We build orchard machines to order, one grower at a time, and our customers can't find drivers for spraying.
They want a driverless orchard tractor that comes with its own air-assisted sprayer and also works with other implements.

1. Volume: ten a year.
2. It follows mapped rows without a driver. With the sprayer on, it is at most 1.65 m wide, and stays under hail nets at 3.5 m with the linkage at any height. At least 250 mm stay free under the chassis.
3. It turns into the next row, 3.5 m away, on a 6 m headland. The grass there has to survive.
4. It reaches 12 km/h on farm roads, and sprays at 7 km/h up a 15 % slope with the tank full. One filling of fuel lasts a ten-hour shift.
5. It carries at least 1,250 l of spray liquid, on supports rated for 20 kN. Rinse water is a tenth of the tank's volume, as ISO 16119 asks; allow 1.4 kN for it.
6. It applies up to 500 l/ha, to both sides at once, on foliage from 0.5 to 2.2 m high.
7. The sprayer comes off for other implements. The linkage is category 2 to ISO 730: 28 mm lower pins, 825 mm between their shoulders, and a 25.5 mm upper pin 610 mm above. With the tank full it lifts 2.5 t at the lower pins: the sprayer and another 2,265 kg.
8. Our customers' electric implements need a 700 V supply.
9. Empty, with the sprayer, it weighs at most 3.6 t, for the trailer.
10. It stops when it touches someone, at buttons on both sides front and rear, and by radio, to performance level d.
11. It lives outdoors, in mud, branches and spray.
12. We are steel fabricators: we cut, fold, weld and machine. There will be no press tools, and our plastics moulder's oven takes no hollow part over 1,000 l.

The designer's answer:

**What the orchard demands**

I take 3.25 t empty, 1.4 t of spray, 0.15 t of rinse water and 0.12 t of fuel: 4.9 t, or 48 kN. A 15 % slope and 6 % rolling drag need 0.208 x 48 = 10 kN of thrust. At 7 km/h (1.94 m/s) that is 19 kW at the wheels. Spraying 500 l/ha in 3.5 m rows takes 117 m/min x 3.5 m x 0.05 l/m2 = 20 l/min.

**Three wheels, because of the headland**

| Choice | Taken | Alternative, and why it loses |
|---|---|---|
| Running gear | two driven rear wheels, one wide steered front wheel | Four wheels: with 2.1 m of sprayer behind the axle, the inner front wheel needs over 60° of lock. A 1.2 m tyre then sweeps past the centreline, where the frame must be. Tracks scrub the grass. |
| Energy | diesel generator | Battery: ten hours at 30 kW is 300 kWh, about 2 t at 150 Wh/kg. |
| Wheel drive | an electric motor at each wheel | Hydrostatic: the 700 V supply is needed anyway, so this adds a second power system. |
| Air | one radial fan, 16 hoses | One low axial fan: its air travels about 45 % further to the treetop than straight across. |
| Spray tank | two halves and a sump | One moulding doesn't fit the oven. |

The wheelbase is 2,400 mm and the lock 60° each way, so the turning centre lies 2,400 / tan 60° = 1,386 mm from the middle. The bumper steers with the wheel, and its corner sweeps a radius of 3.32 m.

**Drives and brakes**

Each wheel needs 10 / 2 x 0.675 = 3.4 kN m. Its 60 N m motor gives 60 x 64 x 0.95 = 3.65 kN m through a 64:1 hub gear, and 7.0 kN m at peak; the gear is rated for 8. Each motor lies in its axle tube and reaches through the frame plate, which leaves 136 mm between the two resolvers.

The drives draw 22 kW, the fan 17 and the auxiliaries about 3.5. That makes 43 kW of the 51 that a 55 kW engine yields as electricity.

A 125 N m spring brake on each motor shaft gives 2 x 125 x 64 / 0.675 = 24 kN at the ground. The slope pulls with 7. Each brake puts 125 x 64 = 8.0 kN m through its gear, the whole rating, so the gear's maker must confirm it for emergency stops.

**A fork under a high nose**

The front wheel turns under a crossed roller slewing ring. Turning on the spot takes about 0.7 x 16 kN x 0.71 m / √8 = 2.8 kN m. The 63/32 cylinder pulls 48.6 kN at 210 bar; on its shortest lever, 70 mm at either lock, that is 3.4 kN m.

Two 15 mm side plates carry the nose. They sweep into it with a 300 mm radius, since a tight corner there would concentrate the bending. Where the sweep ends they are 157 mm deep: at 2 g, 32 kN x 298 mm / 123,000 mm3 = 77 MPa. Side load on a slope raises this, by estimate to about 230 MPa, against a yield of 355; fatigue at the welds is still to be worked out.

**Lifting between the tyres**

The lower links run straight between the tyres, and a tube behind the tyres leads each out to its hook. Two cylinders of 65.5 kN turn the rockshaft. Fully raised, the worst place, they have a 130 mm lever: 17 kN m / 0.290 x 0.315 / 0.600 = 31 kN at the hooks, where 24.5 are needed.

The offset hook twists its 30 mm link. Where the link is lowest, 110 mm, that is 12.3 kN x 235 / (0.277 x 110 x 30²) = 105 MPa, against about 200 in shear. Around the welded-in tube and lift rod eye it may be higher, which a load test has to show. At the 2 g taken for the nose, the twist alone gives 210 MPa, which is too much: the link must become thicker. A long hub with a bush in each end takes this twist. The top link lets the mast lean 3.2° at most.

**Liquid, low and in three mouldings**

The halves lie on the hood, and the sump lies under it, between the frame plates and over them. Clamped hose elbows join them and take up moulding scatter. The sump's floor falls 3° to a well with the suction ports. The rinse tank sits ahead of it, astride the frame plates.

Pads over ribs, bulkhead and frame plates carry the halves. A rib with 5 kN on it, 160 mm out, has 5,000 x 160 / 13,500 = 59 MPa. The hold-down bolts pass through slots, so the plastic can grow in the sun.

**Pieces for ten machines**

| Family | Material | Process, and what it asks |
|---|---|---|
| Frame, fork, lugs, links | S355, mostly 8 to 25 mm | laser cut, folded, welded; bearing and ring seats are machined after welding |
| Pods, doors, hood | S235, 3 mm | laser cut and folded, painted or powder-coated |
| Tanks, mudguards, fan casing | HDPE, 6 to 12 mm | rotational moulding: even walls, round edges, fittings welded in |
| Sprayer frame | S235 tube and plate, S355 at the hitch | sawn or laser cut, welded, galvanised; shut tubes need vent holes |
| Linkage pins | 42CrMo4 | turned and ground; the 30 mm ones hard-chromed |
| Air outlets, grips, stop box | PA12 | printed, which needs no tool for 160 outlets a year |
| Deck strip | aluminium | laser cut and folded |
| Stop board | FR4 | etched and soldered |

Engine, generator, hub gears, motors, inverters, wheels, cylinders, slewing ring, pumps, valves and sensors are bought.

**Cables, hoses and stopping**

Orange 700 V cables run from the generator through its inverter and a fused box with contactors to the other inverters and the implement socket. The bumper's cables pass down the hollow steering post and inside the fork legs, so steering only twists them.

Four buttons, the bumper's contact strips and a radio receiver act on a two-channel controller. One channel opens the main contactor. The other removes drive torque, stops the engine and shuts the nozzles. The brakes have outputs of their own.

**Building and servicing**

1. Weld the frame, machine its seats and coat it.
2. Press each gear's sun shaft onto its bare motor, so that no bearing takes the press force. Fit the drives.
3. Fit ring, fork, front wheel and bumper.
4. Lower in the hydraulics and the generating set; load the pods through their door openings.
5. Add tray, rinse tank, hood, sump, tank halves and sensor strip, and hang the doors.
6. Fit the linkage, then the rear wheels, which would block it.
7. Build the sprayer aside and hook it on.

Battery, cooler, air cleaner and oil filler are behind the doors. Hatches in the floor reach the engine's drain plug and the filters for engine and hydraulic oil.

**Check against the brief**

- Rows without a driver: satellite antennas and a lidar guide it; to be tested.
- Width: met in the row, 1.48 m over the stop buttons. At full lock the bumper reaches 0.9 m out to one side.
- Height: met, 3.04 m with the mast fully raised.
- Ground clearance: not shown. The 280 mm under the exhaust are for unloaded tyres; if the tyre maker's loaded radii take off more than 30, exhaust and floor must go higher.
- Headland: met, 3.32 + 2.08 = 5.4 m of the 6, and the turn's 2 x 1.386 = 2.77 m fit rows 3.5 m apart. Grass damage: to be tested.
- 12 km/h: met, 53 rpm on 1.35 m tyres is 13.5 km/h.
- Slope: the power suffices. The motors' lasting torque is under a tenth above the need, on an assumed drag; drag and motor heat are to be measured, and may call for larger motors. The rear tyres need a grip of 10 / 32 = 0.31, so wet grass is to be tested.
- Ten hours: even at the slope's full 43 kW, about 12 l/h, some 140 l last over 11 h; to be tested.
- Spray volume: by estimate 1,390 l, to be measured. The 20 kN rating leaves a reserve of nearly half; to be load-tested.
- Rinse water: by estimate 141 l, just over a tenth; to be measured.
- 500 l/ha: the pump suffices, with 25 l/min at 10 bar where 20 are needed; the nozzles' output is to be tested.
- Foliage: nozzles stand from 0.45 to 2.41 m high; coverage to be tested.
- Sprayer off: met, it parks on four legs. Its one liquid hose has a quick coupling at the regulator that shuts both ends, since a hose pulled off its tail would spill spray liquid.
- Category 2: met for pins, span and mast height; missed for sideways sway, for which the tyres leave the links no room. Would the buyer accept this, if implements that must sway get a headstock that does? The hooks' heights, 228 to 900 mm, are still to be checked against the standard.
- 700 V: met, by a socket for 80 A.
- 2.5 t: the cylinders suffice; the links must be thickened for bumps, then links and balance are to be load-tested. With an empty tank only about 640 kg are safe, by estimate. More needs liquid in the tank; the brief asks for the 2.5 t with a full one. A load sensor at the front wheel must stop the lift and the spray pumps before that wheel gets too light; its limit has to be worked out. The drain is a hand cock, so a heavy implement must stand on the ground before it is opened.
- Mass: planned at 3.0 t, and the pieces add up to about 3.25; to be weighed.
- Outdoor life: to be tested.
- Oven: met, no moulding's outer box is over 850 l.
- Stops: buttons and radio are there. Touch is sensed only at the bumper's front, so it is missed at the flanks and the sprayer. Contact strips along the bumper's sides and the pods, ahead of the rear tyres and around the sprayer must close this gap within the 1.65 m; whether branches trip them is to be tested. The controller is rated for level d; the whole chain is to be assessed. The 90 mm foam only covers the stopping distance from about 2 km/h, and the strips do no better, so radar and ultrasonic sensors must slow the machine first, for people beside and behind it too. This slowing has to reach level d as well; whether foliage sets it off is to be tested. The model below doesn't have the changes named in this list yet; it stays unreleased until the strips, the slowing and the front wheel's load sensor are in, the links and the open sums are settled, and the buyer has decided about the sway.

Door latches, cooler seal, fuel straps and screws in rivet nuts need a shaking trial. There are many screw sizes, and large sheets are deburred by hand.

design.py (build123d, millimetres) builds the pieces and their assembly, and ends with product, the parts list, where each made piece names the folder of its shop programs. Part 1 of 7:

FILE: design.py
"""X to the right, y forwards, origin on the ground under the rear axle."""
import functools
import math

from build123d import *


SIDES = (-1, 1)  # left, right
UP, DOWN, AHEAD, BEHIND, RIGHT, LEFT = (0, 0, 1), (0, 0, -1), (0, 1, 0), (0, -1, 0), (1, 0, 0), (-1, 0, 0)
CUT = Mode.SUBTRACT
WELD_PLAY = 0.3  # on the diameter of a hole that a part is welded into
PITCH = {3: 0.5, 4: 0.7, 5: 0.8, 6: 1.0, 8: 1.25, 10: 1.5, 12: 1.75, 16: 2.0, 20: 2.5}  # ISO 261, coarse
CLEAR = {3: 3.4, 4: 4.5, 5: 5.5, 6: 6.6, 8: 9, 10: 11, 12: 13.5, 16: 17.5, 20: 22}  # ISO 273, medium
HEXAGON = {6: (10, 4, 5.2), 8: (13, 5.3, 6.8), 10: (16, 6.4, 8.4), 12: (18, 7.5, 10.8), 16: (24, 10, 14.8), 20: (30, 12.5, 18)}  # across flats, head, nut
LOCK_NUT = {4: (7, 3.2, 5), 6: (10, 5.2, 7), 8: (13, 6.8, 9.2), 12: (18, 10.8, 14.4)}  # across flats, hexagon, whole height
RIVET_HOLE, LOW_HEAD, FLAT_HEAD = 9, 0.6, 1.5  # rivet nuts M6; what is screwed on stands on their heads
CAP_HEAD = {3: 5.5, 4: 7, 5: 8.5, 6: 10, 8: 13, 10: 16, 12: 18, 16: 24}

# Wheels
WHEELBASE, TRACK = 2400, 1020
REAR_R, REAR_W, REAR_RIM_R, REAR_LUGS = 675, 400, 355, 22  # 28 inch rim
FRONT_R, FRONT_W, FRONT_RIM_R, FRONT_LUGS = 600, 710, 286, 20  # 22.5 inch rim
STUDS, STUD_CIRCLE, WHEEL_BORE, DISC_T = 10, 335, 281, 12  # ISO 4107 wheel face
STUD_D, STUD_PITCH, STUD_HOLE, PILOT_D, PILOT_H = 22, 1.5, 26, 280.8, 10  # ISO 4107: the wheel centres on the pilot

# Chassis: two plates, joined by floor and walls
FRAME_X, FRAME_T = 270, 15
FRAME_IN = FRAME_X - FRAME_T
FLOOR_Z, FLOOR_T = 300, 10
FLOOR_TOP = FLOOR_Z + FLOOR_T
REAR_Y, WALL_Y, KNEE_Z = -180, 1720, 815
SPLASH_Y, SPLASH_Z, SPLASH_T = 1680, 700, 8  # the front wall stands 50 clear of the steered tyre
NOSE_Y, NOSE_END, NOSE_Z, NOSE_T = 1880, 2620, 1340, 25
HAUNCH_R = 300  # the plates sweep into the nose, well below the ends of the welds of front wall and nose floor
BULKHEAD_Y = 1650
BAY_Y, TRAY_Z, TRAY_T, FALL = (700, 1520), 1022, 4, 3  # the plates dip here, for the sump and the rinse tank, whose tray falls to the rear
SHIELD_Y, SHIELD_GAP, SHIELD_T = (890, 1640), 15, 1.5  # between the engine and the tray
BEARER_Y, TAB_X, TAB_T = (20, 455), 285, 10
OUTRIGGER_Y, OUTRIGGER_L, OUTRIGGER_H = (-10, 445), 290, (90, 25)  # they carry the tank over the wheels
HATCH_Y, HATCH, HATCH_T = (0, 795, 1145), (390, 290), 4  # under the rear bay and the engine
MANHOLE = (280, 140, 20)  # behind the brakes and under the engine's belt
PORT_D, WINDOW, SLOT = 70, (200, 150, 30), (80, 60, 20)  # ways for cables and hoses
DRIVE_X, AXLE_TUBE, AXLE_FLANGE, AXLE_FLANGE_T, DRIVE_SPIGOT, DRIVE_CIRCLE = 420, 273, 370, 22, 240, 324
MOTOR_SPIGOT, SEAT_PLAY = 130, 0.05  # SEAT_PLAY: what a bore is over the spigot that it centres
MOTOR_SHAFT, SUN_TIGHT, SUN_LEAD_IN, SUN_KEYWAY = 35, 0.03, 1, 3.3  # the sun shaft's bore is N7 on the motor's k6 shaft, its keyway to DIN 6885

# Side pods
SHEET = 3
POD_X, POD_Z, POD_Y = 700, 400, 712
POD_FLOOR = POD_Z + SHEET
FLANK = [(608, 1300), (705, 875), (705, 395), (1805, 395), (1805, KNEE_Z), (1980, 1180)]
POD_BROW = (1780, 1165)  # the tub's front wall leans forward to here
DUCT_Y, DUCT_Z = 1122, 1040  # the cooling pack has the left pod's front to itself
COOLER_W, COOLER_H, CORE_Z, COOLER_GAP, COOLER_RIM, COOLER_SEAL = 570, 585, (87, 547), 10, 4.5, (12, 8)
LEDGE_RISE, CORNER = 0.25, (-100, 84, 0)
DOOR_Y, DOOR_Z, DOOR_DROP, DOOR_GAP, DOOR_TAB_T = (795, 1707), 440, 45, 3, 8
HINGE_Z, HINGE_OUT, HINGE_BACK, HINGE_R, HINGE_PIN, HINGE_LEAF, DOOR_OPEN = (540, 1000), 8.5, 9, 8, 8, (35, 80, 4), 90  # each door hangs on the edge that is far from its grip
LATCH_Z, LATCH_IN, LATCH_DEEP, LATCH_SQUARE, CAM_T, LATCH_TURN = (910, 780), 32, 18, 8, 4, 90  # left and right: a quarter-turn latch catches behind the flank
LOUVRES = [(68, 16, 860), (112, 40, 905), (172, 40, 950)]  # under the pod's edge, height, front end
GRIP_AT, GRIP_SIZE = ((960, 800), (1460, 940)), (240, 120)  # left and right
STOP_AT, TAIL_STOP_AT, FILLER_AT = (1818, 1126), (-480, 1452), (864, 899)

# Hood and nose
HOOD_Z = 1500
HOOD_UNDER = HOOD_Z - SHEET
HOOD_REAR, HOOD_KINK, SEAM_Y, SEAM = -700, 100, 1785, 7
TAIL_X, HOOD_X, SEAM_X, TUMBLEHOME, SKIRT_Z = 575, 628, 520, 0.1, 1400
CREASE = [(2130, HOOD_UNDER), (2020, 1320)]
BROW_Y, TIP_Y, TIP_X, TIP_Z = 2400, 2700, 295, 1425
LIGHT_AT, LIGHT_L = (1150, 1452), 290
VENT_AT, VENT_L, RECESS_X, RECESS_Z = (290, 1438), 300, (340, 540), (1440, 1478)

# Spray tank. It is moulded as two halves, whose seam lies under the deck strip, and a sump, for the oven takes no more than 1,000 l
PAD, MAT_T = (250, 120, 10), 5
BOSS_AT, BOSS_HOLE, BOSS_SLOT, WASHER_T = ((500, -150), (500, 590), (400, 2000)), 32, (CLEAR[10], 24, 5), 2  # bolts hold each half down, in slots that let it grow
TANK_WALL, SUMP_WALL, TANK_GAP, TANK_Y, TANK_EDGE = 8, 12, 15, -265, 24
TANK_Z, SUMP_Z = HOOD_Z + PAD[2], TRAY_Z + TRAY_T + MAT_T
SUMP_TOP, WELL_Y, WELL_Z = TANK_Z - 15, -50, 920  # all of the liquid runs to a well at the rear
PEG_D, PEG_X, PEG_Y, POCKET_DEEP = 40, FRAME_X - FRAME_T / 2, (-200, 1720), 40  # pegs keep the halves from sliding
SOCKET_D, SOCKET_H = 44, 6
SUMP_X, SUMP_Y, TROUGH_X, TROUGH_Y = 525, (712, 1230), 250, -150  # the sump fills the hood behind the rinse tank
ELBOW_X, ELBOW_Y, ELBOW_DROP, ELBOW_BEND, ELBOW_D, ELBOW_BORE = 390, (580, 1640), 140, 70, 61, 51  # a hose leads from each end of each half to the sump
TANK_SPIGOT_HOLE, TANK_SPIGOT_L, VENT_HOLE, JET_X = 52, 51, 16, 150
TANK_TOP, TANK_SLOPE, TANK_BROW, TANK_NOSE = 1808, 3, 2340, (2760, 1840)
SHOULDER = [(635, TANK_Y, 1702), (505, 2100, 1858)]
CROWN_X, CHAMFER_X, CHAMFER_Z, BROW_X = 155, 527, 1767, 400
STEP_RISE = (6, -8)  # of the left and the right step, over the flat under the strip
STEPS = ([(180, 2155, 42), (400, 2155, 45), (400, 2320, 42), (180, 2320, 42)],  # the corners of their tops, and the slope in degrees of the bank that follows each
         [(120, 1790, 42), (470, 1790, 70), (452, 2100, 45), (355, 2290, 42), (120, 2290, 42)])
LID_AT, GAUGE_AT = (398, 1860), (405, 2040)
STRIP_W, STRIP_L, STRIP_T = 500, 2720, 4
POST_Y = (-230, 1545, 2280)
GUARD_WALL, GUARD_IN, GUARD_EDGE = 6, 310, 8  # the mudguards hold clean water: the left one fills the rinse tank, the right one is for the hands
GUARD_BROW, GUARD_LIP, LIP_T = (-690, 1728), (632, -790, 1662), 14  # the lip overhangs the skirt, at the rear and at the side
GUARD_SKIRT, SKIRT_Y = [(GUARD_IN, 1480), (540, 1412), (594, 1440), (606, 1630)], (-752, -706)
FILLER_HOLE, PLUG_HOLE = 60, 20
COWL_WALL, COWL_ROWS = 3, [(-170, 60, 24), (-125, 62, 54), (-60, 62, 64), (10, 62, 70), (70, 50, 75), (125, 26, 79), (170, 22, 80)]  # y, half width and height

# Rinse tank. It lies ahead of the sump, astride the frame plates, and holds a tenth of what the spray tank does
RINSE_WALL, RINSE_EDGE, RINSE_ROOT, RINSE_PLAY, RINSE_SLOT, RINSE_HOLE = 8, 20, 10, 5, 40, 32
RINSE_X, RINSE_Y = (524, 494), (SUMP_Y[1] + RINSE_PLAY, 1755)  # it narrows with the pods' ledges
CREST_X, CREST_Z, RINSE_SHOULDER_Z = 350, HOOD_UNDER - PAD[2], 1330  # the front elbows pass over its shoulders, and their clamps are reached there
RINSE_BAY_X = 460  # the tray and the deck's opening are narrower here than at the sump
RINSE_INLET_AT, RINSE_OUTLET_AT, RINSE_VENT_Y, RINSE_PAD_Y = (1295, 1215), (474, 1285), 1400, 1580  # the water comes in at the left and leaves through the floor at the right
SPOUT_L, SPOUT_DROP = 50, 22  # of the outlet's elbow

# Steering
RING_Z, RING_H, RING_OD, RING_ID, RING_TRACK = 1305, 40, 380, 210, 297  # crossed roller ring RU297
RING_TOP = RING_Z + RING_H
RING_CIRCLES, RING_HOLES, RING_HOLE, RING_COUNTERBORE = (240, 350), 16, 14, (20, 13)
CRANK_R, CRANK_Z, CRANK_DISC_T, STEER_POST, POST_BORE, STEER_POST_TOP = 140, 1407, 25, 90, 40, 1447  # crank and cylinder lie in the nose
POST_BEVEL = 12  # the post's foot is welded into the disc from below, for the crank leaves little room for a fillet above it
SEAT_D, CROWN_BORE, CROWN_T = 280, 180, 25
LOCK = 60
STEER_PIN = (70, 1725)  # in line with the crank's pin at either lock

# Fork, front hub and bumper
FORK_T, LEG_X, LEG_IN, LEG_W, LEG_Z = 8, 470, 385, 195, 500
SHOULDER_Z, ARCH_Z, CROWN_Z, ARCH_W = 1213, 1240, 1288, 290
AXLE_D, AXLE_SEAT_T = 70, 15
HUB_D, HUB_HALF, HUB_SHOULDER, HUB_FLANGE_D, HUB_FLANGE_T = 150, 132, 92, 400, 25
BEARING_OD, BEARING_T, SLEEVE_D, SLEEVE_L = 125, 26.25, 90, 32  # taper roller bearing 30214
SEAL_T, SHIM_T, PRESS = 12, 1, 0.06  # PRESS: what a bore is under its bearing or bush
LEG_PAD_T, LEG_PORT_Z = 20, 790
BUMPER_Y, BUMPER_T, BUMPER_Z, FOAM = 3085, 8, (560, 630, 750), 90

# Three-point linkage. Hooks, pins, mast height and travel are of category 2 to ISO 730. Each lower link has a long hub of its own, for the tyres leave it no room to sway.
# Points are (y, z)
LINK_X, EYE_W, LUG_T, PIN_D, BOSS_D = 200, 35, 15, 30, 50
PIN_FLANGE, PIN_FLANGE_T, KEEPER_R = 60, 6, 23  # one screw through its flange keeps each pin
BUSH_D, BUSH_L, LINK_SHIM_T = 34, 30, 2  # every 30 mm pin turns in a bush
LUG_OFFSET = (EYE_W + 1 + LUG_T) / 2
PIN_GRIP = EYE_W + 1 + 2 * LUG_T
LINK_PIVOT, LINK_L, LINK_DIP, LINK_T, LINK_H, ROD_AT = (-260, 450), 750, 4, 30, 110, 380
LINK_HUB_D, PIVOT_LUG_X, HUB_PLAY = 60, 25, 0.25
PIVOT_GRIP = LINK_X + PIN_GRIP / 2 - PIVOT_LUG_X + LUG_T / 2
LINK_HUB_L = PIVOT_GRIP - 2 * (LUG_T + HUB_PLAY) - LINK_SHIM_T
LINK_TUBE, LINK_TUBE_WALL, LINK_TUBE_AT, HOOK_ARM_T, HOOK_W, HOOK_R, LATCH_TRAVEL = 76.1, 10, 620, 20, 35, 58, 22
HITCH_SPAN, BALL_D, BALL_W, HITCH_PIN, BALL_BORE, MAST_HEIGHT = 825, 56, 45, 28, 28.7, 610
HITCH_COLLAR, BEAM_END_T = (44, 10), 12
BEAM_HALF = HITCH_SPAN / 2 - HITCH_COLLAR[1] - BEAM_END_T
TOP_PIVOT, TOP_PIN, TOP_BALL_W = (-350, LINK_PIVOT[1] + MAST_HEIGHT), 25.5, 51  # the mast rises nearly upright, and passes behind the mudguards
ROCK_AT, ROCK_D, ROCK_PIN, ROCK_FLANGE, ARM_L, ARM_PIN, ARM_DIP = (-250, 1160), 85, 50, 110, 320, 170, 20
ROCK_BUSH, ROCK_PLAY, ROCK_SHIM_T = (55, 40), 2.5, 2
RAM_FOOT, LIFT_RANGE = (-260, 590), (-19, 48)  # the hooks go from 228 to 900 above the ground; any higher, the top link would meet the hood
CYLINDER_BORE, CYLINDER_ROD, CYLINDER_TUBE, CYLINDER_NECK, PISTON_L = 63, 32, 75, 34, 50
LIFT_SIZE, STEER_SIZE = (190, 476), (250, 550)  # stroke, and length when shut: the cylinders' ends are the stops, just beyond each range

# Sprayer frame
TUBE, TUBE_WALL, BRACE, VENT_D = 40, 3, 30, 10
UPRIGHT_X, UPRIGHT_Y, UPRIGHT_Z = 215, -1890, (300, 2488)
FORE_Y, FORE_TOP, RAIL_Z, TIE_Z, CROSS_Z = -1540, 2060, (360, 1220), (1860, 2040), (320, 525)
HEAD_Y, HEAD_X, BEAM_Z = -1050, 350, (340, 440)
GUARD_BAR_Z, GUARD_BAR_T, SHELF_Z, SHELF_T = (600, 880), 8, (1555, 1800), 4
REST_Z, REST_BACK, REST_DEEP, REST_DROP, REST_GUSSET, SHELF_BAR_Z = TIE_Z[0] + TUBE / 2, 10, 115, 62, (70, 130), 1715  # the plate between the uprights, on which the top hoses lie
CAP_X, CAP_Y, CAP_H = 385, (-2003, -1765), 42
PANEL_X, PANEL_Y, PANEL_Z, PANEL_DEEP, PANEL_POST_X, THIN = 360, -2045, (235, 585), 60, 110, 2
SOCKET_TUBE, SOCKET_WALL, STAND_TUBE, STAND_Z, STAND_L, STAND_DROP, STAND_PIN = 40, 2, 35, (295, 395), 350, 220, 10
STAND_X, STAND_PIN_Z, SOCKET_HOLE, FOOT_T = 370, 315, 10.4, 5

# Fan, outlets and hoses
FAN_Z, FAN_R, CASING_Y, CASING_WALL, CASING_MOUTH, FAN_PLATE_T = 770, 380, (-1570, -1400), 8, 640, 5
DRUM_R, DRUM_T, STAY_D, PORT_R, SPIGOT_D, SPIGOT_OUT = 370, 1.5, 30, 290, 70, 42
OUTLETS, OUTLET_TOP, OUTLET_PITCH, OUTLET_TILT = 8, 2395, 280, 9
COLLAR_D, COLLAR_L, MOUTH_AT, MOUTH = 76, 46, 143, (115, 32)
OUTLET_AIMS = (-15, 0, 15)  # an outlet turns in its collar, whose screw takes one of three holes
VALVE_X, VALVE_Y, NOZZLE_Z, TEE_X, VALVE_PLUG_AT = 308, -1860, 15, -46, (24, 60)  # the nozzle sprays just ahead of its outlet
BRACKET, BRACKET_Z, BRACKET_SCREW_Z, NOZZLE_ARM_T = (50, 80, 2), (31, 40, 86), 52, 4  # a tube, cut on the slant, guards each valve: its foot, rear edge and front edge
VALVE_BODY = (42, 75, 72)
HOSE_D, HOSE_BORE, HOSE_SIDES, CUFF_D, CUFF_L, HOSE_START, RIB_PITCH, RIB_H = 82, 69, 16, 76, 36, 26, 16, 3.5
HOSE_ROUTES = [  # right side, from each outlet to its port in the fan
    [(63, -1960, 2304), (49, -2001, 2176), (102, -2036, 2071), (147, -1967, 1991), (145, -1841, 1953), (126, -1738, 1878), (106, -1701, 1755), (89, -1711, 1623), (74, -1738, 1492), (62, -1764, 1360), (58, -1769, 1227), (57, -1721, 1107)],
    [(63, -1955, 2030), (47, -1995, 1903), (89, -2036, 1799), (138, -1997, 1703), (150, -1905, 1625), (149, -1831, 1528), (149, -1788, 1413), (146, -1764, 1292), (145, -1747, 1171), (155, -1709, 1059)],
    [(60, -1956, 1741), (49, -2003, 1608), (99, -2036, 1500), (143, -1974, 1404), (145, -1878, 1317), (150, -1839, 1194), (192, -1805, 1074), (228, -1729, 974)],
    [(60, -1957, 1459), (49, -2003, 1324), (96, -2036, 1215), (140, -1976, 1118), (147, -1876, 1036), (185, -1805, 935), (252, -1728, 857)],
    [(59, -1957, 1178), (50, -2006, 1041), (102, -2027, 930), (139, -1950, 835), (160, -1835, 773), (240, -1733, 729)],
    [(69, -1938, 931), (46, -1916, 830), (78, -1864, 738), (145, -1798, 671), (212, -1716, 626)],
    [(74, -1910, 661), (75, -1821, 594), (130, -1723, 546)],
    [(74, -1910, 423), (44, -1819, 443), (50, -1716, 472)],
]

# Power plant and electrics, under the covers
CRANKSHAFT_Z, FLYWHEEL_Y, MOUNT_X, MOUNT_Y, MOUNT_H, MOUNT_PAD_T = 545, 770, 205, (560, 1400), 40, 15
FUEL_X, FUEL_Y, FUEL_TOP, FUEL_WALL, STRAP_Y = (FRAME_X + 2, 660), (POD_Y + SHEET + PAD[2], 1565), 975, 6, (1100, 1350)
STRAP_W, LINER_T, STRAP_GAP = 40, 3, 12  # the straps are lined, and their bolts and lock nuts draw them down over this gap, to about 1 kN
BEAD_W, BEAD_H, BEAD_Y = 50, 16, STRAP_Y[0] - STRAP_W / 2 - 0.5  # a bead behind the rear strap keeps the tank from sliding forward
TURBO_Y, TURBO_Z, EXHAUST_X, MUFFLER_H, OIL_TANK_H = 1545, 900, -150, 440, 370
GEAR_RATIO = 64
BOARD, BOARD_HOLES, BOARD_Z = (140, 90, 1.6), (130, 80), 17
BOARD_PLUGS = {"brakes": (23.5, -30), "channel B": (-13.75, -34), "channel A": (-32.5, -34), "supply": (-53.5, -34), "controller": (6.5, 38)}  # in the order of their glands
BOX_RIM, GASKET_T, LID_Z, LID_T = 52, 2, 53.6, 4  # the lid stops on four bosses, and squeezes its gasket by a fifth


def seat(at, way):
    """A place whose z points out of the work, as a screw's head does."""
    return Plane(at, z_dir=way).location


def circle_of(count, d, z=0, start=0.0, way=UP):
    return [Rot(0, 0, start + 360 * k / count) * seat((d / 2, 0, z), way) for k in range(count)]


def grid_of(x, y, z=0, way=UP):
    return [seat((i * x / 2, j * y / 2, z), way) for i in SIDES for j in (SIDES if y else (0,))]


def on(bases, places):
    """The places on each of the bases."""
    return [base * place for base in (bases if isinstance(bases, list) else [bases]) for place in places]


def under(places, depth):
    return on(places, [Pos(0, 0, -depth)])


def backs(places, depth):
    """Where the nuts of the screws at these places sit."""
    return on(places, [seat((0, 0, -depth), DOWN)])


def behind(point, length, dip):
    return point[0] - length * math.cos(math.radians(dip)), point[1] - length * math.sin(math.radians(dip))


def aimed(a, b, up):
    """A place at a whose x points to b and whose y lies along up."""
    way = (Vector(b) - Vector(a)).normalized()
    return Plane(a, x_dir=way, z_dir=way.cross(Vector(up))).location


def along(at, way):
    """A place for a level tube; its y points down."""
    return Plane(at, x_dir=BEHIND if way == RIGHT else RIGHT, z_dir=way).location


def pod_top(y, x=POD_X):
    (y0, z0), (y1, z1) = FLANK[0], FLANK[-1]
    return z0 + (z1 - z0) * (y - y0) / (y1 - y0) + LEDGE_RISE * (POD_X - x)


def hood_point(y, z):
    end_x, end_y = (SEAM_X, SEAM_Y) if y > HOOD_KINK else (TAIL_X, HOOD_REAR)
    return Vector(HOOD_X - (y - HOOD_KINK) * (HOOD_X - end_x) / (end_y - HOOD_KINK) + (HOOD_UNDER - z) * TUMBLEHOME, y, z)


def cheek_point(y, z):
    """On the nose's front facet, which runs from the crease to the tip."""
    a, b = (hood_point(*p) for p in CREASE)
    normal = (b - a).cross(Vector(TIP_X, TIP_Y, TIP_Z) - a)
    return Vector(a.X - (normal.Y * (y - a.Y) + normal.Z * (z - a.Z)) / normal.X, y, z)


def facet(a, b, c):
    """The plane through three points, facing to where they run anticlockwise."""
    return Plane(a, z_dir=(Vector(b) - Vector(a)).cross(Vector(c) - Vector(a)))


def standing_on(plane, x, y):
    normal, at = plane.z_dir, plane.origin
    return Plane((x, y, at.Z - (normal.X * (x - at.X) + normal.Y * (y - at.Y)) / normal.Z), x_dir=(normal.Z, 0, -normal.X), z_dir=normal).location


def tank_top(y):
    return TANK_TOP + (y - TANK_Y) * math.tan(math.radians(TANK_SLOPE))


def step_point(n, x, y):
    return Vector(x, y, tank_top(y) + STEP_RISE[n])


def bank(a, b, slope):
    """The plane that falls away to the right of the edge from a to b."""
    run = (b - a).normalized()
    out = run.cross(Vector(UP)).normalized()
    return Plane(a, z_dir=out * math.sin(math.radians(slope)) + out.cross(run) * math.cos(math.radians(slope)))


def tray_z(y):
    return TRAY_Z + (y - BAY_Y[0]) * math.tan(math.radians(FALL))


def on_pod_wall(x, z):
    """On the inside of the right tub's leaning front wall."""
    run = Vector(0, POD_BROW[0] - WALL_Y, POD_BROW[1] - KNEE_Z).normalized()
    return Plane(Vector(x, WALL_Y, KNEE_Z) + run * (z - KNEE_Z) / run.Z, x_dir=RIGHT, z_dir=Vector(RIGHT).cross(run)).location * Pos(0, 0, SHEET)


# Places that follow from the sizes
DRIVES = [Location((s * DRIVE_X, 0, REAR_R), (0, s * 90, 0)) for s in SIDES]
DRIVE_BEARINGS = on(DRIVES, [seat((0, 0, 72), DOWN), Pos(0, 0, 88)])
DRIVE_BOLTS = circle_of(8, DRIVE_CIRCLE, -AXLE_FLANGE_T, 22.5, DOWN)
MOTOR_SCREWS, BRAKE_SCREWS, RESOLVER_SCREWS = circle_of(4, 214, -30, 45, DOWN), circle_of(3, 170, -315, 90, DOWN), circle_of(2, 76, -325, 0, DOWN)
BRAKE_LEVER = seat((0, -95, -300), BEHIND)
WHEEL_NUTS = circle_of(STUDS, STUD_CIRCLE, 140 + DISC_T)
STEER = Pos(0, WHEELBASE, 0)
INNER_HOLES, OUTER_HOLES = circle_of(RING_HOLES, RING_CIRCLES[0], RING_TOP), circle_of(RING_HOLES, RING_CIRCLES[1], RING_Z, way=DOWN)
RING_SCREWS, RING_BOLTS = under(INNER_HOLES[1:], -CRANK_DISC_T), under(OUTER_HOLES, RING_COUNTERBORE[1])  # the first hole lies under the crank
ANGLE_BRACKET_SCREWS = [seat((-228, WHEELBASE + y, NOSE_Z + NOSE_T + SHEET), UP) for y in (-16, 16)]
NOSE_DRAINS = grid_of(440, 360, NOSE_Z + NOSE_T)  # about the steering axis; they also hold the plate on the mill
ANGLE_SENSOR = Pos(-77, WHEELBASE, STEER_POST_TOP + 15)
LEG_PORTS = [seat((s * (LEG_X + LEG_IN) / 2, LEG_W / 2, LEG_PORT_Z), AHEAD) for s in SIDES]  # the bumper's cables run down the post and inside the legs
CROWN_PORT = Pos(0, 0, CROWN_Z)
FRONT_AXLE = Location((0, WHEELBASE, FRONT_R), (0, 90, 0))
AXLE_ENDS = [Plane((0, WHEELBASE, FRONT_R), x_dir=DOWN, z_dir=(s, 0, 0)).location for s in SIDES]
AXLE_BOLTS = on(AXLE_ENDS, [Pos(0, 0, LEG_IN + FORK_T)])
FRONT_BOLTS = circle_of(STUDS, STUD_CIRCLE, HUB_FLANGE_T / 2 + DISC_T, 18)
BUMPER_BOLTS = [seat((s * (LEG_X + BUMPER_T), WHEELBASE + y, z), (s, 0, 0)) for s in SIDES for y in (-57, 57) for z in (595, 700)]
FOAM_SCREWS = [seat((x, BUMPER_Y - BUMPER_T, 662), BEHIND) for x in (-400, -130, 130, 400)]
SONARS = [seat((x, BUMPER_Y, 722), AHEAD) for x in (-390, -170, 170, 390)]
RADAR = Location((0, BUMPER_Y, 722), (-90, 0, 0))

HOOK, ROD_FOOT = behind(LINK_PIVOT, LINK_L, LINK_DIP), behind(LINK_PIVOT, ROD_AT, LINK_DIP)
ARM_TIP, RAM_HEAD = behind(ROCK_AT, ARM_L, ARM_DIP), behind(ROCK_AT, ARM_PIN, ARM_DIP)
TOP_HITCH = (HOOK[0] + 20, HOOK[1] + MAST_HEIGHT)
HOOK_X = (HITCH_SPAN + BALL_W + 1) / 2
LINKS = Location((0, *LINK_PIVOT), (LINK_DIP, 0, 0))
HOOKS = [LINKS * Pos(s * HOOK_X, -LINK_L, 0) for s in SIDES]
LINK_TUBE_X = (LINK_X - LINK_T / 2 - 6, HOOK_X + 18)
LINK_TUBE_ENDS = [LINKS * seat((s * x, -LINK_TUBE_AT, 0), (s * way, 0, 0)) for s in SIDES for x, way in zip(LINK_TUBE_X, SIDES)]
ARM_WAY, ROD_WAY = (Vector(0, *a) - Vector(0, *b) for a, b in ((ROCK_AT, ARM_TIP), (ARM_TIP, ROD_FOOT)))
LINK_PINS = [Plane((s * (LINK_X - PIN_GRIP / 2), *p), x_dir=way, z_dir=(s, 0, 0)).location
             for p, way in ((RAM_FOOT, AHEAD), (RAM_HEAD, ARM_WAY), (ARM_TIP, ARM_WAY), (ROD_FOOT, ROD_WAY)) for s in SIDES]
PIVOT_PINS = [Plane((s * (LINK_X + PIN_GRIP / 2), *LINK_PIVOT), x_dir=AHEAD, z_dir=(-s, 0, 0)).location for s in SIDES]
LINK_HUBS = under(PIVOT_PINS, -LUG_T - HUB_PLAY)
STEER_PINS = [Plane((*p, CRANK_Z + PIN_GRIP / 2), x_dir=LEFT, z_dir=DOWN).location for p in (STEER_PIN, (CRANK_R, WHEELBASE))]
TOP_LUG_X = (TOP_BALL_W + 1 + LUG_T) / 2
TOP_GRIP = 2 * TOP_LUG_X + LUG_T
TOP_PINS = [Plane((-TOP_GRIP / 2, *p), x_dir=way, z_dir=RIGHT).location for p, way in ((TOP_PIVOT, AHEAD), (TOP_HITCH, BEHIND))]
KEEPER = seat((KEEPER_R, 0, -PIN_FLANGE_T), DOWN)
KEEPERS = on(LINK_PINS + STEER_PINS + PIVOT_PINS, [KEEPER])
BUSHES = on(LINK_PINS + STEER_PINS, [Pos(0, 0, (PIN_GRIP - BUSH_L) / 2)]) + on(LINK_HUBS, [Location(), Pos(0, 0, LINK_HUB_L - BUSH_L)])
LINK_SHIMS = under(LINK_HUBS, -LINK_HUB_L)
TOP_CLIP_AT = TOP_GRIP + 3.5
HITCH_PINS = [Plane((s * HITCH_SPAN / 2, *HOOK), x_dir=DOWN, z_dir=(s, 0, 0)).location for s in SIDES]
CLIP_AT = BALL_W + 10
ROCK_PINS = [Location((s * FRAME_X, *ROCK_AT), (0, -s * 90, 0)) for s in SIDES]
ROCK_SCREWS = circle_of(4, 82, -10, 45, DOWN)
ARM = Location((0, *ROCK_AT), (ARM_DIP, 0, 0))
LIFT_SENSOR = ARM * Location((LINK_X - PIN_GRIP / 2, -98, 0), (0, -90, 0))
RAMS = [aimed((s * LINK_X, *RAM_FOOT), (s * LINK_X, *RAM_HEAD), LEFT) for s in SIDES]
STEER_RAM, STEER_SPAN = aimed((*STEER_PIN, CRANK_Z), (CRANK_R, WHEELBASE, CRANK_Z), DOWN), math.dist(STEER_PIN, (CRANK_R, WHEELBASE))

TILT = Location((0, BAY_Y[0], TRAY_Z), (FALL, 0, 0)) * Pos(0, -BAY_Y[0], -TRAY_Z)  # the tray, and all that is fixed to it, is drawn level and tilted so
TRAY_TABS = [(s * TAB_X, y, TRAY_Z) for s in SIDES for y in (930, 1440)]
SHIELD_SCREWS = [Pos(s * 215, y, TRAY_Z + TRAY_T) for s in SIDES for y in (940, 1470)]
DECK_TABS = [(s * TAB_X, y, HOOD_UNDER) for s in SIDES for y in (-290, 220, 640, 1600)]
NOSE_TABS = [(s * TAB_X, y, HOOD_UNDER) for s in SIDES for y in (1845, 2125)]
TRAY_SCREWS, DECK_SCREWS, NOSE_SCREWS = ([seat((x, y, z + t), UP) for x, y, z in tabs] for tabs, t in ((TRAY_TABS, TRAY_T), (DECK_TABS, SHEET), (NOSE_TABS, SHEET)))
HATCHES = [Pos(0, y, FLOOR_Z) for y in HATCH_Y]
HATCH_SCREWS = grid_of(HATCH[0] + 34, HATCH[1] - 50, -HATCH_T, DOWN)
COVERS = [Location((0, REAR_Y, 665), (90, 0, 0)), Location((100, 1550, FLOOR_Z), (180, 0, 0))]
COVER_SCREWS = grid_of(200, MANHOLE[1] + 28, HATCH_T)
EARTH_BOLTS = [seat((-FRAME_IN, 600, 640), RIGHT), seat((-FRAME_X, 770, 500), LEFT), seat((FRAME_X, 1640, 660), RIGHT)]  # on bare metal: generator, power box, battery
LEFT_PORTS = [seat((-FRAME_X, y, z), LEFT) for y, z in ((1805, 1400), (800, 630))]  # stop buttons and deck; coolant
RIGHT_PORTS = [seat((FRAME_X, y, z), RIGHT) for y, z in ((1805, 1400), (1615, 730))]  # stop buttons; battery
DUCT_PORTS = [seat((-430, DUCT_Y, z), BEHIND) for z in (520, 930)] + [Pos(-560, 1570, DUCT_Z)]  # coolant and the fan's cables; the header tank's hoses
WINDOWS = [Plane((s * FRAME_X, y, z), x_dir=UP, z_dir=(s, 0, 0)).location for s, y, z in ((-1, 800, 875), (1, 1610, 920))]  # power cables; air intake, fuel and engine oil
ENGINE_WINDOW, ENGINE_WINDOW_SIZE = Plane((FRAME_X, 1115, 675), x_dir=AHEAD, z_dir=RIGHT).location, (650, 410, 60)  # lightens the plate; the fuel tank lies against its trim
AIR_WINDOW, AIR_WINDOW_SIZE = Plane((-FRAME_X, 1310, 705), x_dir=AHEAD, z_dir=LEFT).location, (320, 530, 60)  # part of the cooling air sweeps the engine
REAR_SLOTS = [Location((x, REAR_Y, z), (90, 0, 0)) for x, z in ((-95, 830), (95, 830), (-200, 830))]  # hoses to the lift cylinders, cables to the deck
DECK_WINDOW, DECK_WINDOW_SIZE = Pos(0, -350, HOOD_Z), (200, 100, 30)  # hoses and cables to the pumps
NOSE_SLOT, NOSE_SLOT_SIZE = Pos(0, 1890, HOOD_Z), (24, 100, 10)  # cables to the deck strip
FAN_PORT, SMALL_PORT_D = seat((-190, HEAD_Y, 980), AHEAD), 50  # cable to the fan motor
DOOR_TABS = [(y, z, way) for y in (1010, 1640) for z, way in ((DOOR_Z + 20, -1), (pod_top(y) - DOOR_DROP - 22, 1))]
HINGES = [Location((s * (POD_X + HINGE_OUT), y - s * HINGE_BACK, z), (0, 0, 90 - s * 90)) for s, y in zip(SIDES, DOOR_Y[::-1]) for z in HINGE_Z]
LATCHES = [Plane((s * POD_X, y - s * LATCH_IN, z), x_dir=(0, s, 0), z_dir=(s, 0, 0)).location for s, y, z in zip(SIDES, DOOR_Y, LATCH_Z)]
CAM_SCREW = seat((0, 0, -LATCH_DEEP - CAM_T), DOWN)
GRIPS = [Plane((s * (POD_X - SHEET), *at), x_dir=AHEAD, z_dir=(s, 0, 0)).location for s, at in zip(SIDES, GRIP_AT)]
GRIP_SCREWS = grid_of(GRIP_SIZE[0] + 28, 0, SHEET)
STOPS = [seat((s * POD_X, *STOP_AT), (s, 0, 0)) for s in SIDES]
TAIL_STOPS = [seat((s * x, y, z), (s, (TAIL_X - HOOD_X) / (HOOD_KINK - HOOD_REAR), TUMBLEHOME)) for x, y, z in [hood_point(*TAIL_STOP_AT)] for s in SIDES]
SIDE_LIGHT = hood_point(*LIGHT_AT), hood_point(LIGHT_AT[0] + 1, LIGHT_AT[1]) - hood_point(*LIGHT_AT)
LIGHTS = [Plane(Vector(s * at.X, at.Y, at.Z), x_dir=(s * run.X, run.Y, 0), z_dir=(s, -run.X, TUMBLEHOME)).location for at, run in [SIDE_LIGHT] for s in SIDES]
LIGHTS += [Location((s * 150, HOOD_REAR, 1474), (90, 0, 0)) for s in SIDES]
LIGHT_SCREWS = grid_of(LIGHT_L - 16, 0, 4)
GUARD_SCREWS = [seat((s * x, y, HOOD_UNDER), DOWN) for s in SIDES for x in (370, 540) for y in (-640, -340)]
WATER_OUTLETS = [seat((s * 455, -600, HOOD_Z + FLAT_HEAD), DOWN) for s in SIDES]
WATER_FILLERS = [seat((s * GUARD_IN, -355, 1700), (-s, 0, 0)) for s in SIDES]

TANK_CROWN = facet((CROWN_X, TANK_Y, TANK_TOP), (CHAMFER_X, TANK_Y, CHAMFER_Z), (CROWN_X, TANK_BROW, tank_top(TANK_BROW)))
STEP_TOPS = [facet(*(step_point(n, x, y) for x, y, _ in corners[:3])) for n, corners in enumerate(STEPS)]
LID, GAUGE = standing_on(STEP_TOPS[1], *LID_AT), standing_on(STEP_TOPS[1], *GAUGE_AT)
TANK_BOSSES = [seat((s * x, y, TANK_Z), DOWN) for s in SIDES for x, y in BOSS_AT]
BOSS_SLOTS = [Pos(place.position.X, place.position.Y, HOOD_Z) for place in TANK_BOSSES]
ELBOWS = [Plane((s * ELBOW_X, y, TANK_Z), x_dir=way, z_dir=UP).location for s in SIDES for y, way in zip(ELBOW_Y, (AHEAD, BEHIND))]  # x points to the sump
ELBOW_REACH = [SUMP_Y[0] - ELBOW_Y[0], ELBOW_Y[1] - SUMP_Y[1]]
HALF_SPIGOTS, SUMP_SPIGOTS = on(ELBOWS, [seat((0, 0, 0), DOWN)]), [elbow * seat((reach, 0, -ELBOW_DROP), LEFT) for elbow, reach in zip(ELBOWS, ELBOW_REACH * 2)]
VENTS = [Plane((0, 1000, SUMP_TOP), x_dir=AHEAD, z_dir=UP).location, Plane((-TANK_GAP, 1200, 1835), x_dir=DOWN, z_dir=RIGHT).location]  # the sump breathes into the left half
WELL_PORTS = [seat((x, TROUGH_Y, WELL_Z + 55), BEHIND) for x in (-100, 100, -185, 185)]  # suction of both pumps, drain, gauge
JETS, RINSERS = ([seat((-130, TROUGH_Y, low), BEHIND), *(seat((s * JET_X, TANK_Y, z), BEHIND) for s in SIDES)] for low, z in ((1086, 1570), (1300, 1740)))  # in the sump and in each half
RELIEF_PORT = seat((130, TROUGH_Y, 1300), BEHIND)
SUMP_PORTS = [*WELL_PORTS, JETS[0], RINSERS[0], RELIEF_PORT]
HALF_PORTS = [[JETS[n], RINSERS[n]] for n in (1, 2)]
REAR_PORTS = under(SUMP_PORTS, REAR_Y - TROUGH_Y)
BREATHER = seat((-TANK_GAP, 2380, 1885), RIGHT)
RINSE_SIDES = [facet((s * RINSE_X[0], RINSE_Y[0], 0), (s * RINSE_X[1], RINSE_Y[1], 0), (s * RINSE_X[0], RINSE_Y[0], s)) for s in SIDES]
RINSE_FLOOR = Plane(TILT * seat((0, BAY_Y[0], SUMP_Z), DOWN))
RINSE_INLET = seat(RINSE_SIDES[0].intersect(Axis((0, *RINSE_INLET_AT), LEFT)), RINSE_SIDES[0].z_dir)
RINSE_OUTLET = TILT * Plane((*RINSE_OUTLET_AT, SUMP_Z), x_dir=RIGHT, z_dir=DOWN).location  # at the floor's low edge, beside the tray
RINSE_VENT, RINSE_PAD = Pos(0, RINSE_VENT_Y, CREST_Z), Pos(0, RINSE_PAD_Y, CREST_Z)  # the pad, under the deck, holds the tank down
STRIP = Location((0, TANK_Y, TANK_TOP), (TANK_SLOPE, 0, 0)) * Pos(0, 0, PAD[2] + STRIP_T)
STRIP_SCREWS = [standing_on(Plane(STRIP), 0, y) for y in POST_Y]
OUTRIGGERS = [Location((s * FRAME_X, y, HOOD_UNDER), (0, 0, 90 - s * 90)) for s in SIDES for y in OUTRIGGER_Y]
DECK_PADS = [Pos(s * 430, y, HOOD_Z) for y in OUTRIGGER_Y for s in SIDES]  # each over an outrigger, the bulkhead or a frame plate
DECK_PADS += [Location((s * x, y, HOOD_Z), (0, 0, 90)) for x, y in ((130, BULKHEAD_Y), (PEG_X, 1985), (PEG_X, 2265)) for s in SIDES]
TANK_PEGS = [Pos(s * PEG_X, y, HOOD_UNDER) for s in SIDES for y in PEG_Y]
STRIP_PADS = [STRIP * Location((s * 92, y, -STRIP_T - PAD[2]), (0, 0, 90)) for y in (260, 1350, 2420) for s in SIDES]
ANTENNAS = [STRIP * Pos(0, y) for y in (940, 2635)]
LAMPS = [STRIP * Location((s * 220, y, 0), (0, 0, turn)) for y, turn in ((780, 180), (2670, 0)) for s in SIDES]
LAMP_PORTS, LAMP_PORT_D = [STRIP * Pos(s * 165, y) for y in (830, 2620) for s in SIDES], 32
BEACON, COWL, MODEM, LIDAR = (STRIP * Pos(0, y) for y in (150, 2020, 1985, 2225))
STOP_AERIAL, MODEM_AERIAL = STRIP * Pos(0, 825), STRIP * Pos(-38, 2440)
STRIP_PLUGS, STRIP_SLOT = [STRIP * Pos(s * 48, 1765) for s in SIDES], STRIP * Pos(16, 1765)
ANTENNA_SCREWS, BEACON_SCREWS, MODEM_SCREWS, LIDAR_SCREWS = (grid_of(x, 0, -STRIP_T, DOWN) for x in (90, 100, 60, 28))
COWL_SCREWS = [seat((x, y, -STRIP_T), DOWN) for x, y in ((-46, -135), (46, -135), (0, 145))]
HARNESS_PLUG = (0, 1890, 1480)
PUMPS = [Pos(x, -520, HOOD_Z) for x in (-195, 195)]
PUMP_TOWER, UNION_ENDS, UNION_D = Pos(0, -60, 150), [seat((0, 0, 58), UP), seat((0, 0, 88), DOWN)], 27  # the union screws into the pump and into its cock
PUMP_COCK, REGULATOR_KNOB = PUMP_TOWER * Plane((0, -26, 145), x_dir=UP, z_dir=BEHIND).location, seat((30, -100, 76), BEHIND)

REGULATOR, JET_VALVE = Pos(0, -560, HOOD_Z), Location((-222, -335, HOOD_Z), (0, 0, 90))
PUMP_SCREWS, REGULATOR_SCREWS, JET_VALVE_SCREWS = (grid_of(x, y, -SHEET, DOWN) for x, y in ((110, 180), (70, 0), (54, 0)))

MOUNTS = [Pos(s * MOUNT_X, y, FLOOR_TOP + MOUNT_PAD_T) for y in MOUNT_Y for s in SIDES]
FLYWHEEL = Location((0, FLYWHEEL_Y, CRANKSHAFT_Z), (90, 0, 0))
GENERATOR_BOLTS = circle_of(12, 381, 15, 15)  # SAE 4 flywheel housing
OIL_TANK, MUFFLER = Pos(0, 305, FLOOR_TOP), Pos(EXHAUST_X, TURBO_Y, FLOOR_TOP)
OIL_PUMP = OIL_TANK * Pos(0, 0, OIL_TANK_H)
MUFFLER_BOLTS, OIL_TANK_BOLTS, OIL_PUMP_BOLTS = grid_of(130, 130, -FLOOR_T, DOWN), grid_of(380, 220, -FLOOR_T, DOWN), grid_of(200, 200, 12)
RADIATOR, HEADER = Pos(SHEET + COOLER_GAP - POD_X, DUCT_Y + 10 + COOLER_W / 2, POD_FLOOR), Location((-600, 1400, DUCT_Z), (0, 0, 90))  # the pack's x points inward from its face
RADIATOR_BOLTS = on(Pos(45, 0), grid_of(50, COOLER_W - 30, -SHEET, DOWN))
VALVE_BLOCK = Location((0, REAR_Y + FRAME_T, 830), (-90, 0, 0))
VALVE_BLOCK_BOLTS = grid_of(260, 110, -FRAME_T, DOWN)
SOCKETS = [Location((x, REAR_Y, 530), (90, 0, 0)) for x in (-70, 70)]
SOCKET_SCREWS = grid_of(76, 0, 5)
INVERTERS = [Plane((s * FRAME_IN, 0, 425), x_dir=AHEAD, z_dir=(-s, 0, 0)).location for s in SIDES]  # each wheel's, under its motor
INVERTERS += [Location((-FRAME_X, 1005, z), (0, -90, 0)) for z in (560, 855)]  # the generator's and the oil pump's
INVERTER_SCREWS = grid_of(250, 170, 10)
STOP_BOX, SAFETY, COMPUTER = (Location((-575, DUCT_Y, z), (90, 0, 0)) for z in (712, 845, 970))
POWER_BOX, BATTERY = Pos(-585, 885, POD_FLOOR), Pos(480, 1648, POD_FLOOR)
POWER_BOX_SCREWS, BOX_SCREWS, BATTERY_SCREWS, WALL_SCREWS = (grid_of(x, y, -SHEET, DOWN) for x, y in ((150, 250), (110, 0), (280, 0), (90, 0)))
BOARD_SCREWS, STOP_LID_SCREWS = grid_of(*BOARD_HOLES, BOARD_Z + BOARD[2]), grid_of(172, 116, LID_Z + LID_T)
GLANDS = [seat((95, 19 * k, 37.5 if k % 2 else 17.5), RIGHT) for k in range(-2, 3)]
CLEANER, OIL_FILLER, FUEL_FILTER = on_pod_wall(515, 885), on_pod_wall(615, 1045), Location((612, 775, 1130), (-90, 0, 0))
FILTER_SCREWS = grid_of(90, 0, -5, DOWN)
FUEL_PAD = Location((sum(FUEL_X) / 2, POD_Y + SHEET, 650), (-90, 0, 0))
STRAP_SCREWS = [seat((FRAME_X + SHEET, y, FUEL_TOP + 31), RIGHT) for y in STRAP_Y]
STRAP_FOOT_SCREWS = [seat((FUEL_X[1] + 22, y, POD_Z), DOWN) for y in STRAP_Y]
FILLER, FUEL_PICKUP = seat((FUEL_X[1], *FILLER_AT), RIGHT), Pos(400, 1480, FUEL_TOP)

UPRIGHTS = [Pos(s * UPRIGHT_X, UPRIGHT_Y, UPRIGHT_Z[0]) for s in SIDES]
FORE_UPRIGHTS = [Location((s * UPRIGHT_X, FORE_Y, RAIL_Z[1] + TUBE / 2), (0, 0, 90 - s * 90)) for s in SIDES]
HEAD_POSTS = [Location((s * HEAD_X, HEAD_Y + TUBE / 2, BEAM_Z[1]), (0, 0, 90 - s * 90)) for s in SIDES]
BASE_RAILS, TOP_RAILS = ([along((s * UPRIGHT_X, UPRIGHT_Y + TUBE / 2, z), AHEAD) for s in SIDES] for z in RAIL_Z)
RAIL_L, CROSS_L, CROSS_X = HEAD_Y - UPRIGHT_Y - TUBE / 2, 2 * UPRIGHT_X - TUBE, TUBE / 2 - UPRIGHT_X
BRACE_RUN = FORE_Y - UPRIGHT_Y - TUBE / 2
BRACE_L = BRACE_RUN * math.sqrt(2)
HEAD_TOP = RAIL_Z[1] - TUBE / 2
OUTLET_Y = UPRIGHT_Y - TUBE / 2 - COLLAR_D / 2
LEVELS = [OUTLET_TOP - OUTLET_PITCH * k for k in range(OUTLETS)]
COLLARS = [Location((s * UPRIGHT_X, OUTLET_Y, z), (0, s * (90 - OUTLET_TILT), 0)) for s in SIDES for z in LEVELS]
COLLAR_SCREW = seat((0, -COLLAR_D / 2, 0), BEHIND)
BRACKETS = [Pos(s * VALVE_X, VALVE_Y, z) for s in SIDES for z in LEVELS]
NOZZLE_ARMS = [Location((0, VALVE_Y - (BRACKET[1] + NOZZLE_ARM_T) / 2, z), (0, 0, 90 - s * 90)) for s in SIDES for z in LEVELS]
VALVE_SHIFT = (BRACKET[1] - VALVE_BODY[1]) / 2 - BRACKET[2]
VALVES = [Location((s * VALVE_X, VALVE_Y + VALVE_SHIFT, z), (0, 0, 90 - s * 90)) for s in SIDES for z in LEVELS]
VALVE_SCREW = seat((0, BRACKET[1] / 2, BRACKET_SCREW_Z), AHEAD)
VALVE_INSERTS = [seat((0, s * VALVE_BODY[1] / 2, BRACKET_SCREW_Z), (0, s, 0)) for s in SIDES]
VALVE_SOCKETS = [Plane((-VALVE_BODY[0] / 2, -s * VALVE_PLUG_AT[0], VALVE_PLUG_AT[1]), x_dir=UP, z_dir=LEFT).location for s in SIDES]
VALVE_PLUGS = [valve * VALVE_SOCKETS[k // OUTLETS] for k, valve in enumerate(VALVES)]
FAN = Location((0, CASING_Y[1], FAN_Z), (90, 0, 0))  # z points to the rear
CASING_DEEP, DRUM_L = CASING_Y[1] - CASING_Y[0], HEAD_Y - CASING_Y[1] - 2 * FAN_PLATE_T
PORTS = [Pos(s * PORT_R * math.sin(a), PORT_R * math.cos(a), CASING_DEEP) for s in SIDES for a in (math.pi * (k + 0.5) / OUTLETS for k in range(OUTLETS))]
STAYS = circle_of(4, 2 * DRUM_R - STAY_D, -FAN_PLATE_T, 45, DOWN)
STAY_BOLTS = circle_of(4, 2 * DRUM_R - STAY_D, CASING_Y[1] - HEAD_Y, 45, DOWN)
DRUM_SCREWS = [Rot(0, 0, 45 + 90 * k) * seat((DRUM_R + DRUM_T, 0, -FAN_PLATE_T - z), RIGHT) for k in range(4) for z in (12, DRUM_L - 30)]
CASING_SCREWS, FAN_MOTOR_BOLTS = circle_of(8, 690, -FAN_PLATE_T, 22.5, DOWN), circle_of(4, 215, 0, 45)
FAN_INVERTER = Location((-190, HEAD_Y, 770), (-90, 0, 90))
CRADLE_SCREWS = [seat((s * UPRIGHT_X, y, RAIL_Z[0] - TUBE / 2 - LOW_HEAD - SHEET), DOWN) for s in SIDES for y in (-1480, -1140)]
PANEL_SCREWS = [seat((s * PANEL_POST_X, PANEL_Y, z), BEHIND) for s in SIDES for z in CROSS_Z]
MARKERS = [Pos(s * 317, PANEL_Y + 36, PANEL_Z[1]) for s in SIDES]
PANEL_CLIPS = [Plane((x, PANEL_Y, PANEL_Z[1] - z), x_dir=DOWN, z_dir=BEHIND).location for x, z in ((-317, 40), (-PANEL_POST_X, 20), (PANEL_POST_X, 20), (317, 40))]
STANDS = [Location((s * x, y, 0), (0, 0, 90 - s * 90)) for x, y in ((STAND_X, HEAD_Y - SOCKET_TUBE / 2), (UPRIGHT_X + (TUBE + SOCKET_TUBE) / 2, -1800)) for s in SIDES]
CAP_SCREWS = [Plane((s * UPRIGHT_X, UPRIGHT_Y + TUBE / 2 + LOW_HEAD + SHEET, 2440), x_dir=LEFT, z_dir=AHEAD).location for s in SIDES]
SHELF_Y = FORE_Y + TUBE / 2
SPRAY_BOX, SECTION_VALVES, LINE_FILTER = (Location((x, SHELF_Y, z), (90, 0, 0)) for x, z in ((-340, 1772), (325, 1700), (-350, 1582)))
FILTER_COCK, SECTION_TAILS = Plane((-84, 8, 62), x_dir=BEHIND, z_dir=LEFT).location, [seat((x, 110, 60), AHEAD) for x in (-18, 22)]
BANK_INLET = Location((10, -50, 60), (-90, 0, 0))
SHELF_SCREWS = grid_of(100, 0, -SHELF_T, DOWN)
CAMERAS = [Plane((s * (x + TUBE / 2 + LOW_HEAD), y, z), x_dir=UP, z_dir=(s, 0, 0)).location for s in SIDES for x, y, z in ((HEAD_X, HEAD_Y + TUBE / 2, 720), (UPRIGHT_X, FORE_Y, 1340), (UPRIGHT_X, FORE_Y, 1970))]
CAMERA_SCREWS = grid_of(84, 0, 4)
TUBE_NUTS = under(CAP_SCREWS + CRADLE_SCREWS, SHEET + LOW_HEAD) + under(on(CAMERAS, CAMERA_SCREWS), 4 + LOW_HEAD)
PLASTIC_NUTS = under(GUARD_SCREWS, SHEET + FLAT_HEAD) + under(on(FAN, CASING_SCREWS), FAN_PLATE_T + FLAT_HEAD)
CROSS_TUBES = [along((CROSS_X, y, z), RIGHT) for y, z in ((UPRIGHT_Y, CROSS_Z[0]), (UPRIGHT_Y, CROSS_Z[1]), (UPRIGHT_Y, 2440), (FORE_Y, SHELF_BAR_Z))]
HOSE_CLAMPS = on(COLLARS, [Pos(0, 0, -HOSE_START - 12)]) + on(FAN, on(PORTS, [Pos(0, 0, SPIGOT_OUT - 22)]))
HOSE_TIES = [Location((0, -1982, z - 177), (-20, 0, 0)) for z in LEVELS[:3]]


# Features. Each adds to, or cuts from, the piece that is being built.

def outline(points, plane=Plane.XY):
    """A sketch through (u, v) corners; a third number rounds that corner, or bevels it if negative."""
    face = Face(Wire.make_polygon([p[:2] for p in points]))
    for p in points:
        if len(p) > 2 and p[2]:
            corner = [min(face.vertices(), key=lambda v: (Vector(v) - Vector(*p[:2])).length)]
            face = face.fillet_2d(p[2], corner) if p[2] > 0 else face.chamfer_2d(-p[2], -p[2], corner)
    return plane * face


def along_x(points, x0, x1, mode=Mode.ADD):
    extrude(outline(points, Plane.YZ.offset(x0)), x1 - x0, dir=RIGHT, mode=mode)


def along_y(points, y0, y1, mode=Mode.ADD):
    extrude(outline(points, Plane.XZ.offset(-y0)), y1 - y0, dir=AHEAD, mode=mode)


def along_z(points, z0, z1, mode=Mode.ADD):
    extrude(outline(points, Plane.XY.offset(z0)), z1 - z0, dir=UP, mode=mode)


def oblong(u0, u1, v0, v1, r=0):
    return [(u0, v0, r), (u1, v0, r), (u1, v1, r), (u0, v1, r)]


def both_sides(half):
    """A symmetric outline from its right half."""
    return half + [(-p[0], *p[1:]) for p in half[::-1]]


def block(x0, x1, y0, y1, z0, z1, r=0, mode=Mode.ADD):
    along_z(oblong(x0, x1, y0, y1, r), z0, z1, mode)


def revolved(points, mode=Mode.ADD):
    """A (radius, z) section, turned about z."""
    revolve(outline(points, Plane.XZ), Axis.Z, mode=mode)


def rod(d, a, b, mode=Mode.ADD):
    with Locations(seat(a, Vector(b) - Vector(a))):
        Cylinder(d / 2, (Vector(b) - Vector(a)).length, align=(Align.CENTER, Align.CENTER, Align.MIN), mode=mode)


def pegs(places, d, z0, z1, mode=Mode.ADD):
    with Locations(*[place * Pos(0, 0, (z0 + z1) / 2) for place in places]):
        Cylinder(d / 2, z1 - z0, mode=mode)


def drill(places, d, depth, above=1):
    pegs(places, d, -depth, above, CUT)


def window(places, size, depth):
    """A cut-out of that width, height and corner radius."""
    w, h, r = size
    for place in places:
        extrude(place * outline(oblong(-w / 2, w / 2, -h / 2, h / 2, r)), depth, dir=-Plane(place).z_dir, mode=CUT)


def ring(outer, inner, z0, z1):
    revolved(oblong(inner / 2, outer / 2, z0, z1))


def band(path, thick, radius=None):
    """The section of a folded strip: its path is one face, the metal lies to the left of it."""
    radius = radius or 1.5 * thick
    ways = [(Vector(*b) - Vector(*a)).normalized() for a, b in zip(path, path[1:])]
    near, far = [], []
    for point, before, after in zip(path, ways[:1] + ways, ways + ways[-1:]):
        turn = before.cross(after).Z
        shift = Vector(0, 0, 1).cross(before + after) * thick / (1 + before.dot(after))
        near.append((*point, 0 if abs(turn) < 1e-9 else radius + thick * (turn > 0)))
        far.append((point[0] + shift.X, point[1] + shift.Y, 0 if abs(turn) < 1e-9 else radius + thick * (turn < 0)))
    return near + far[::-1]
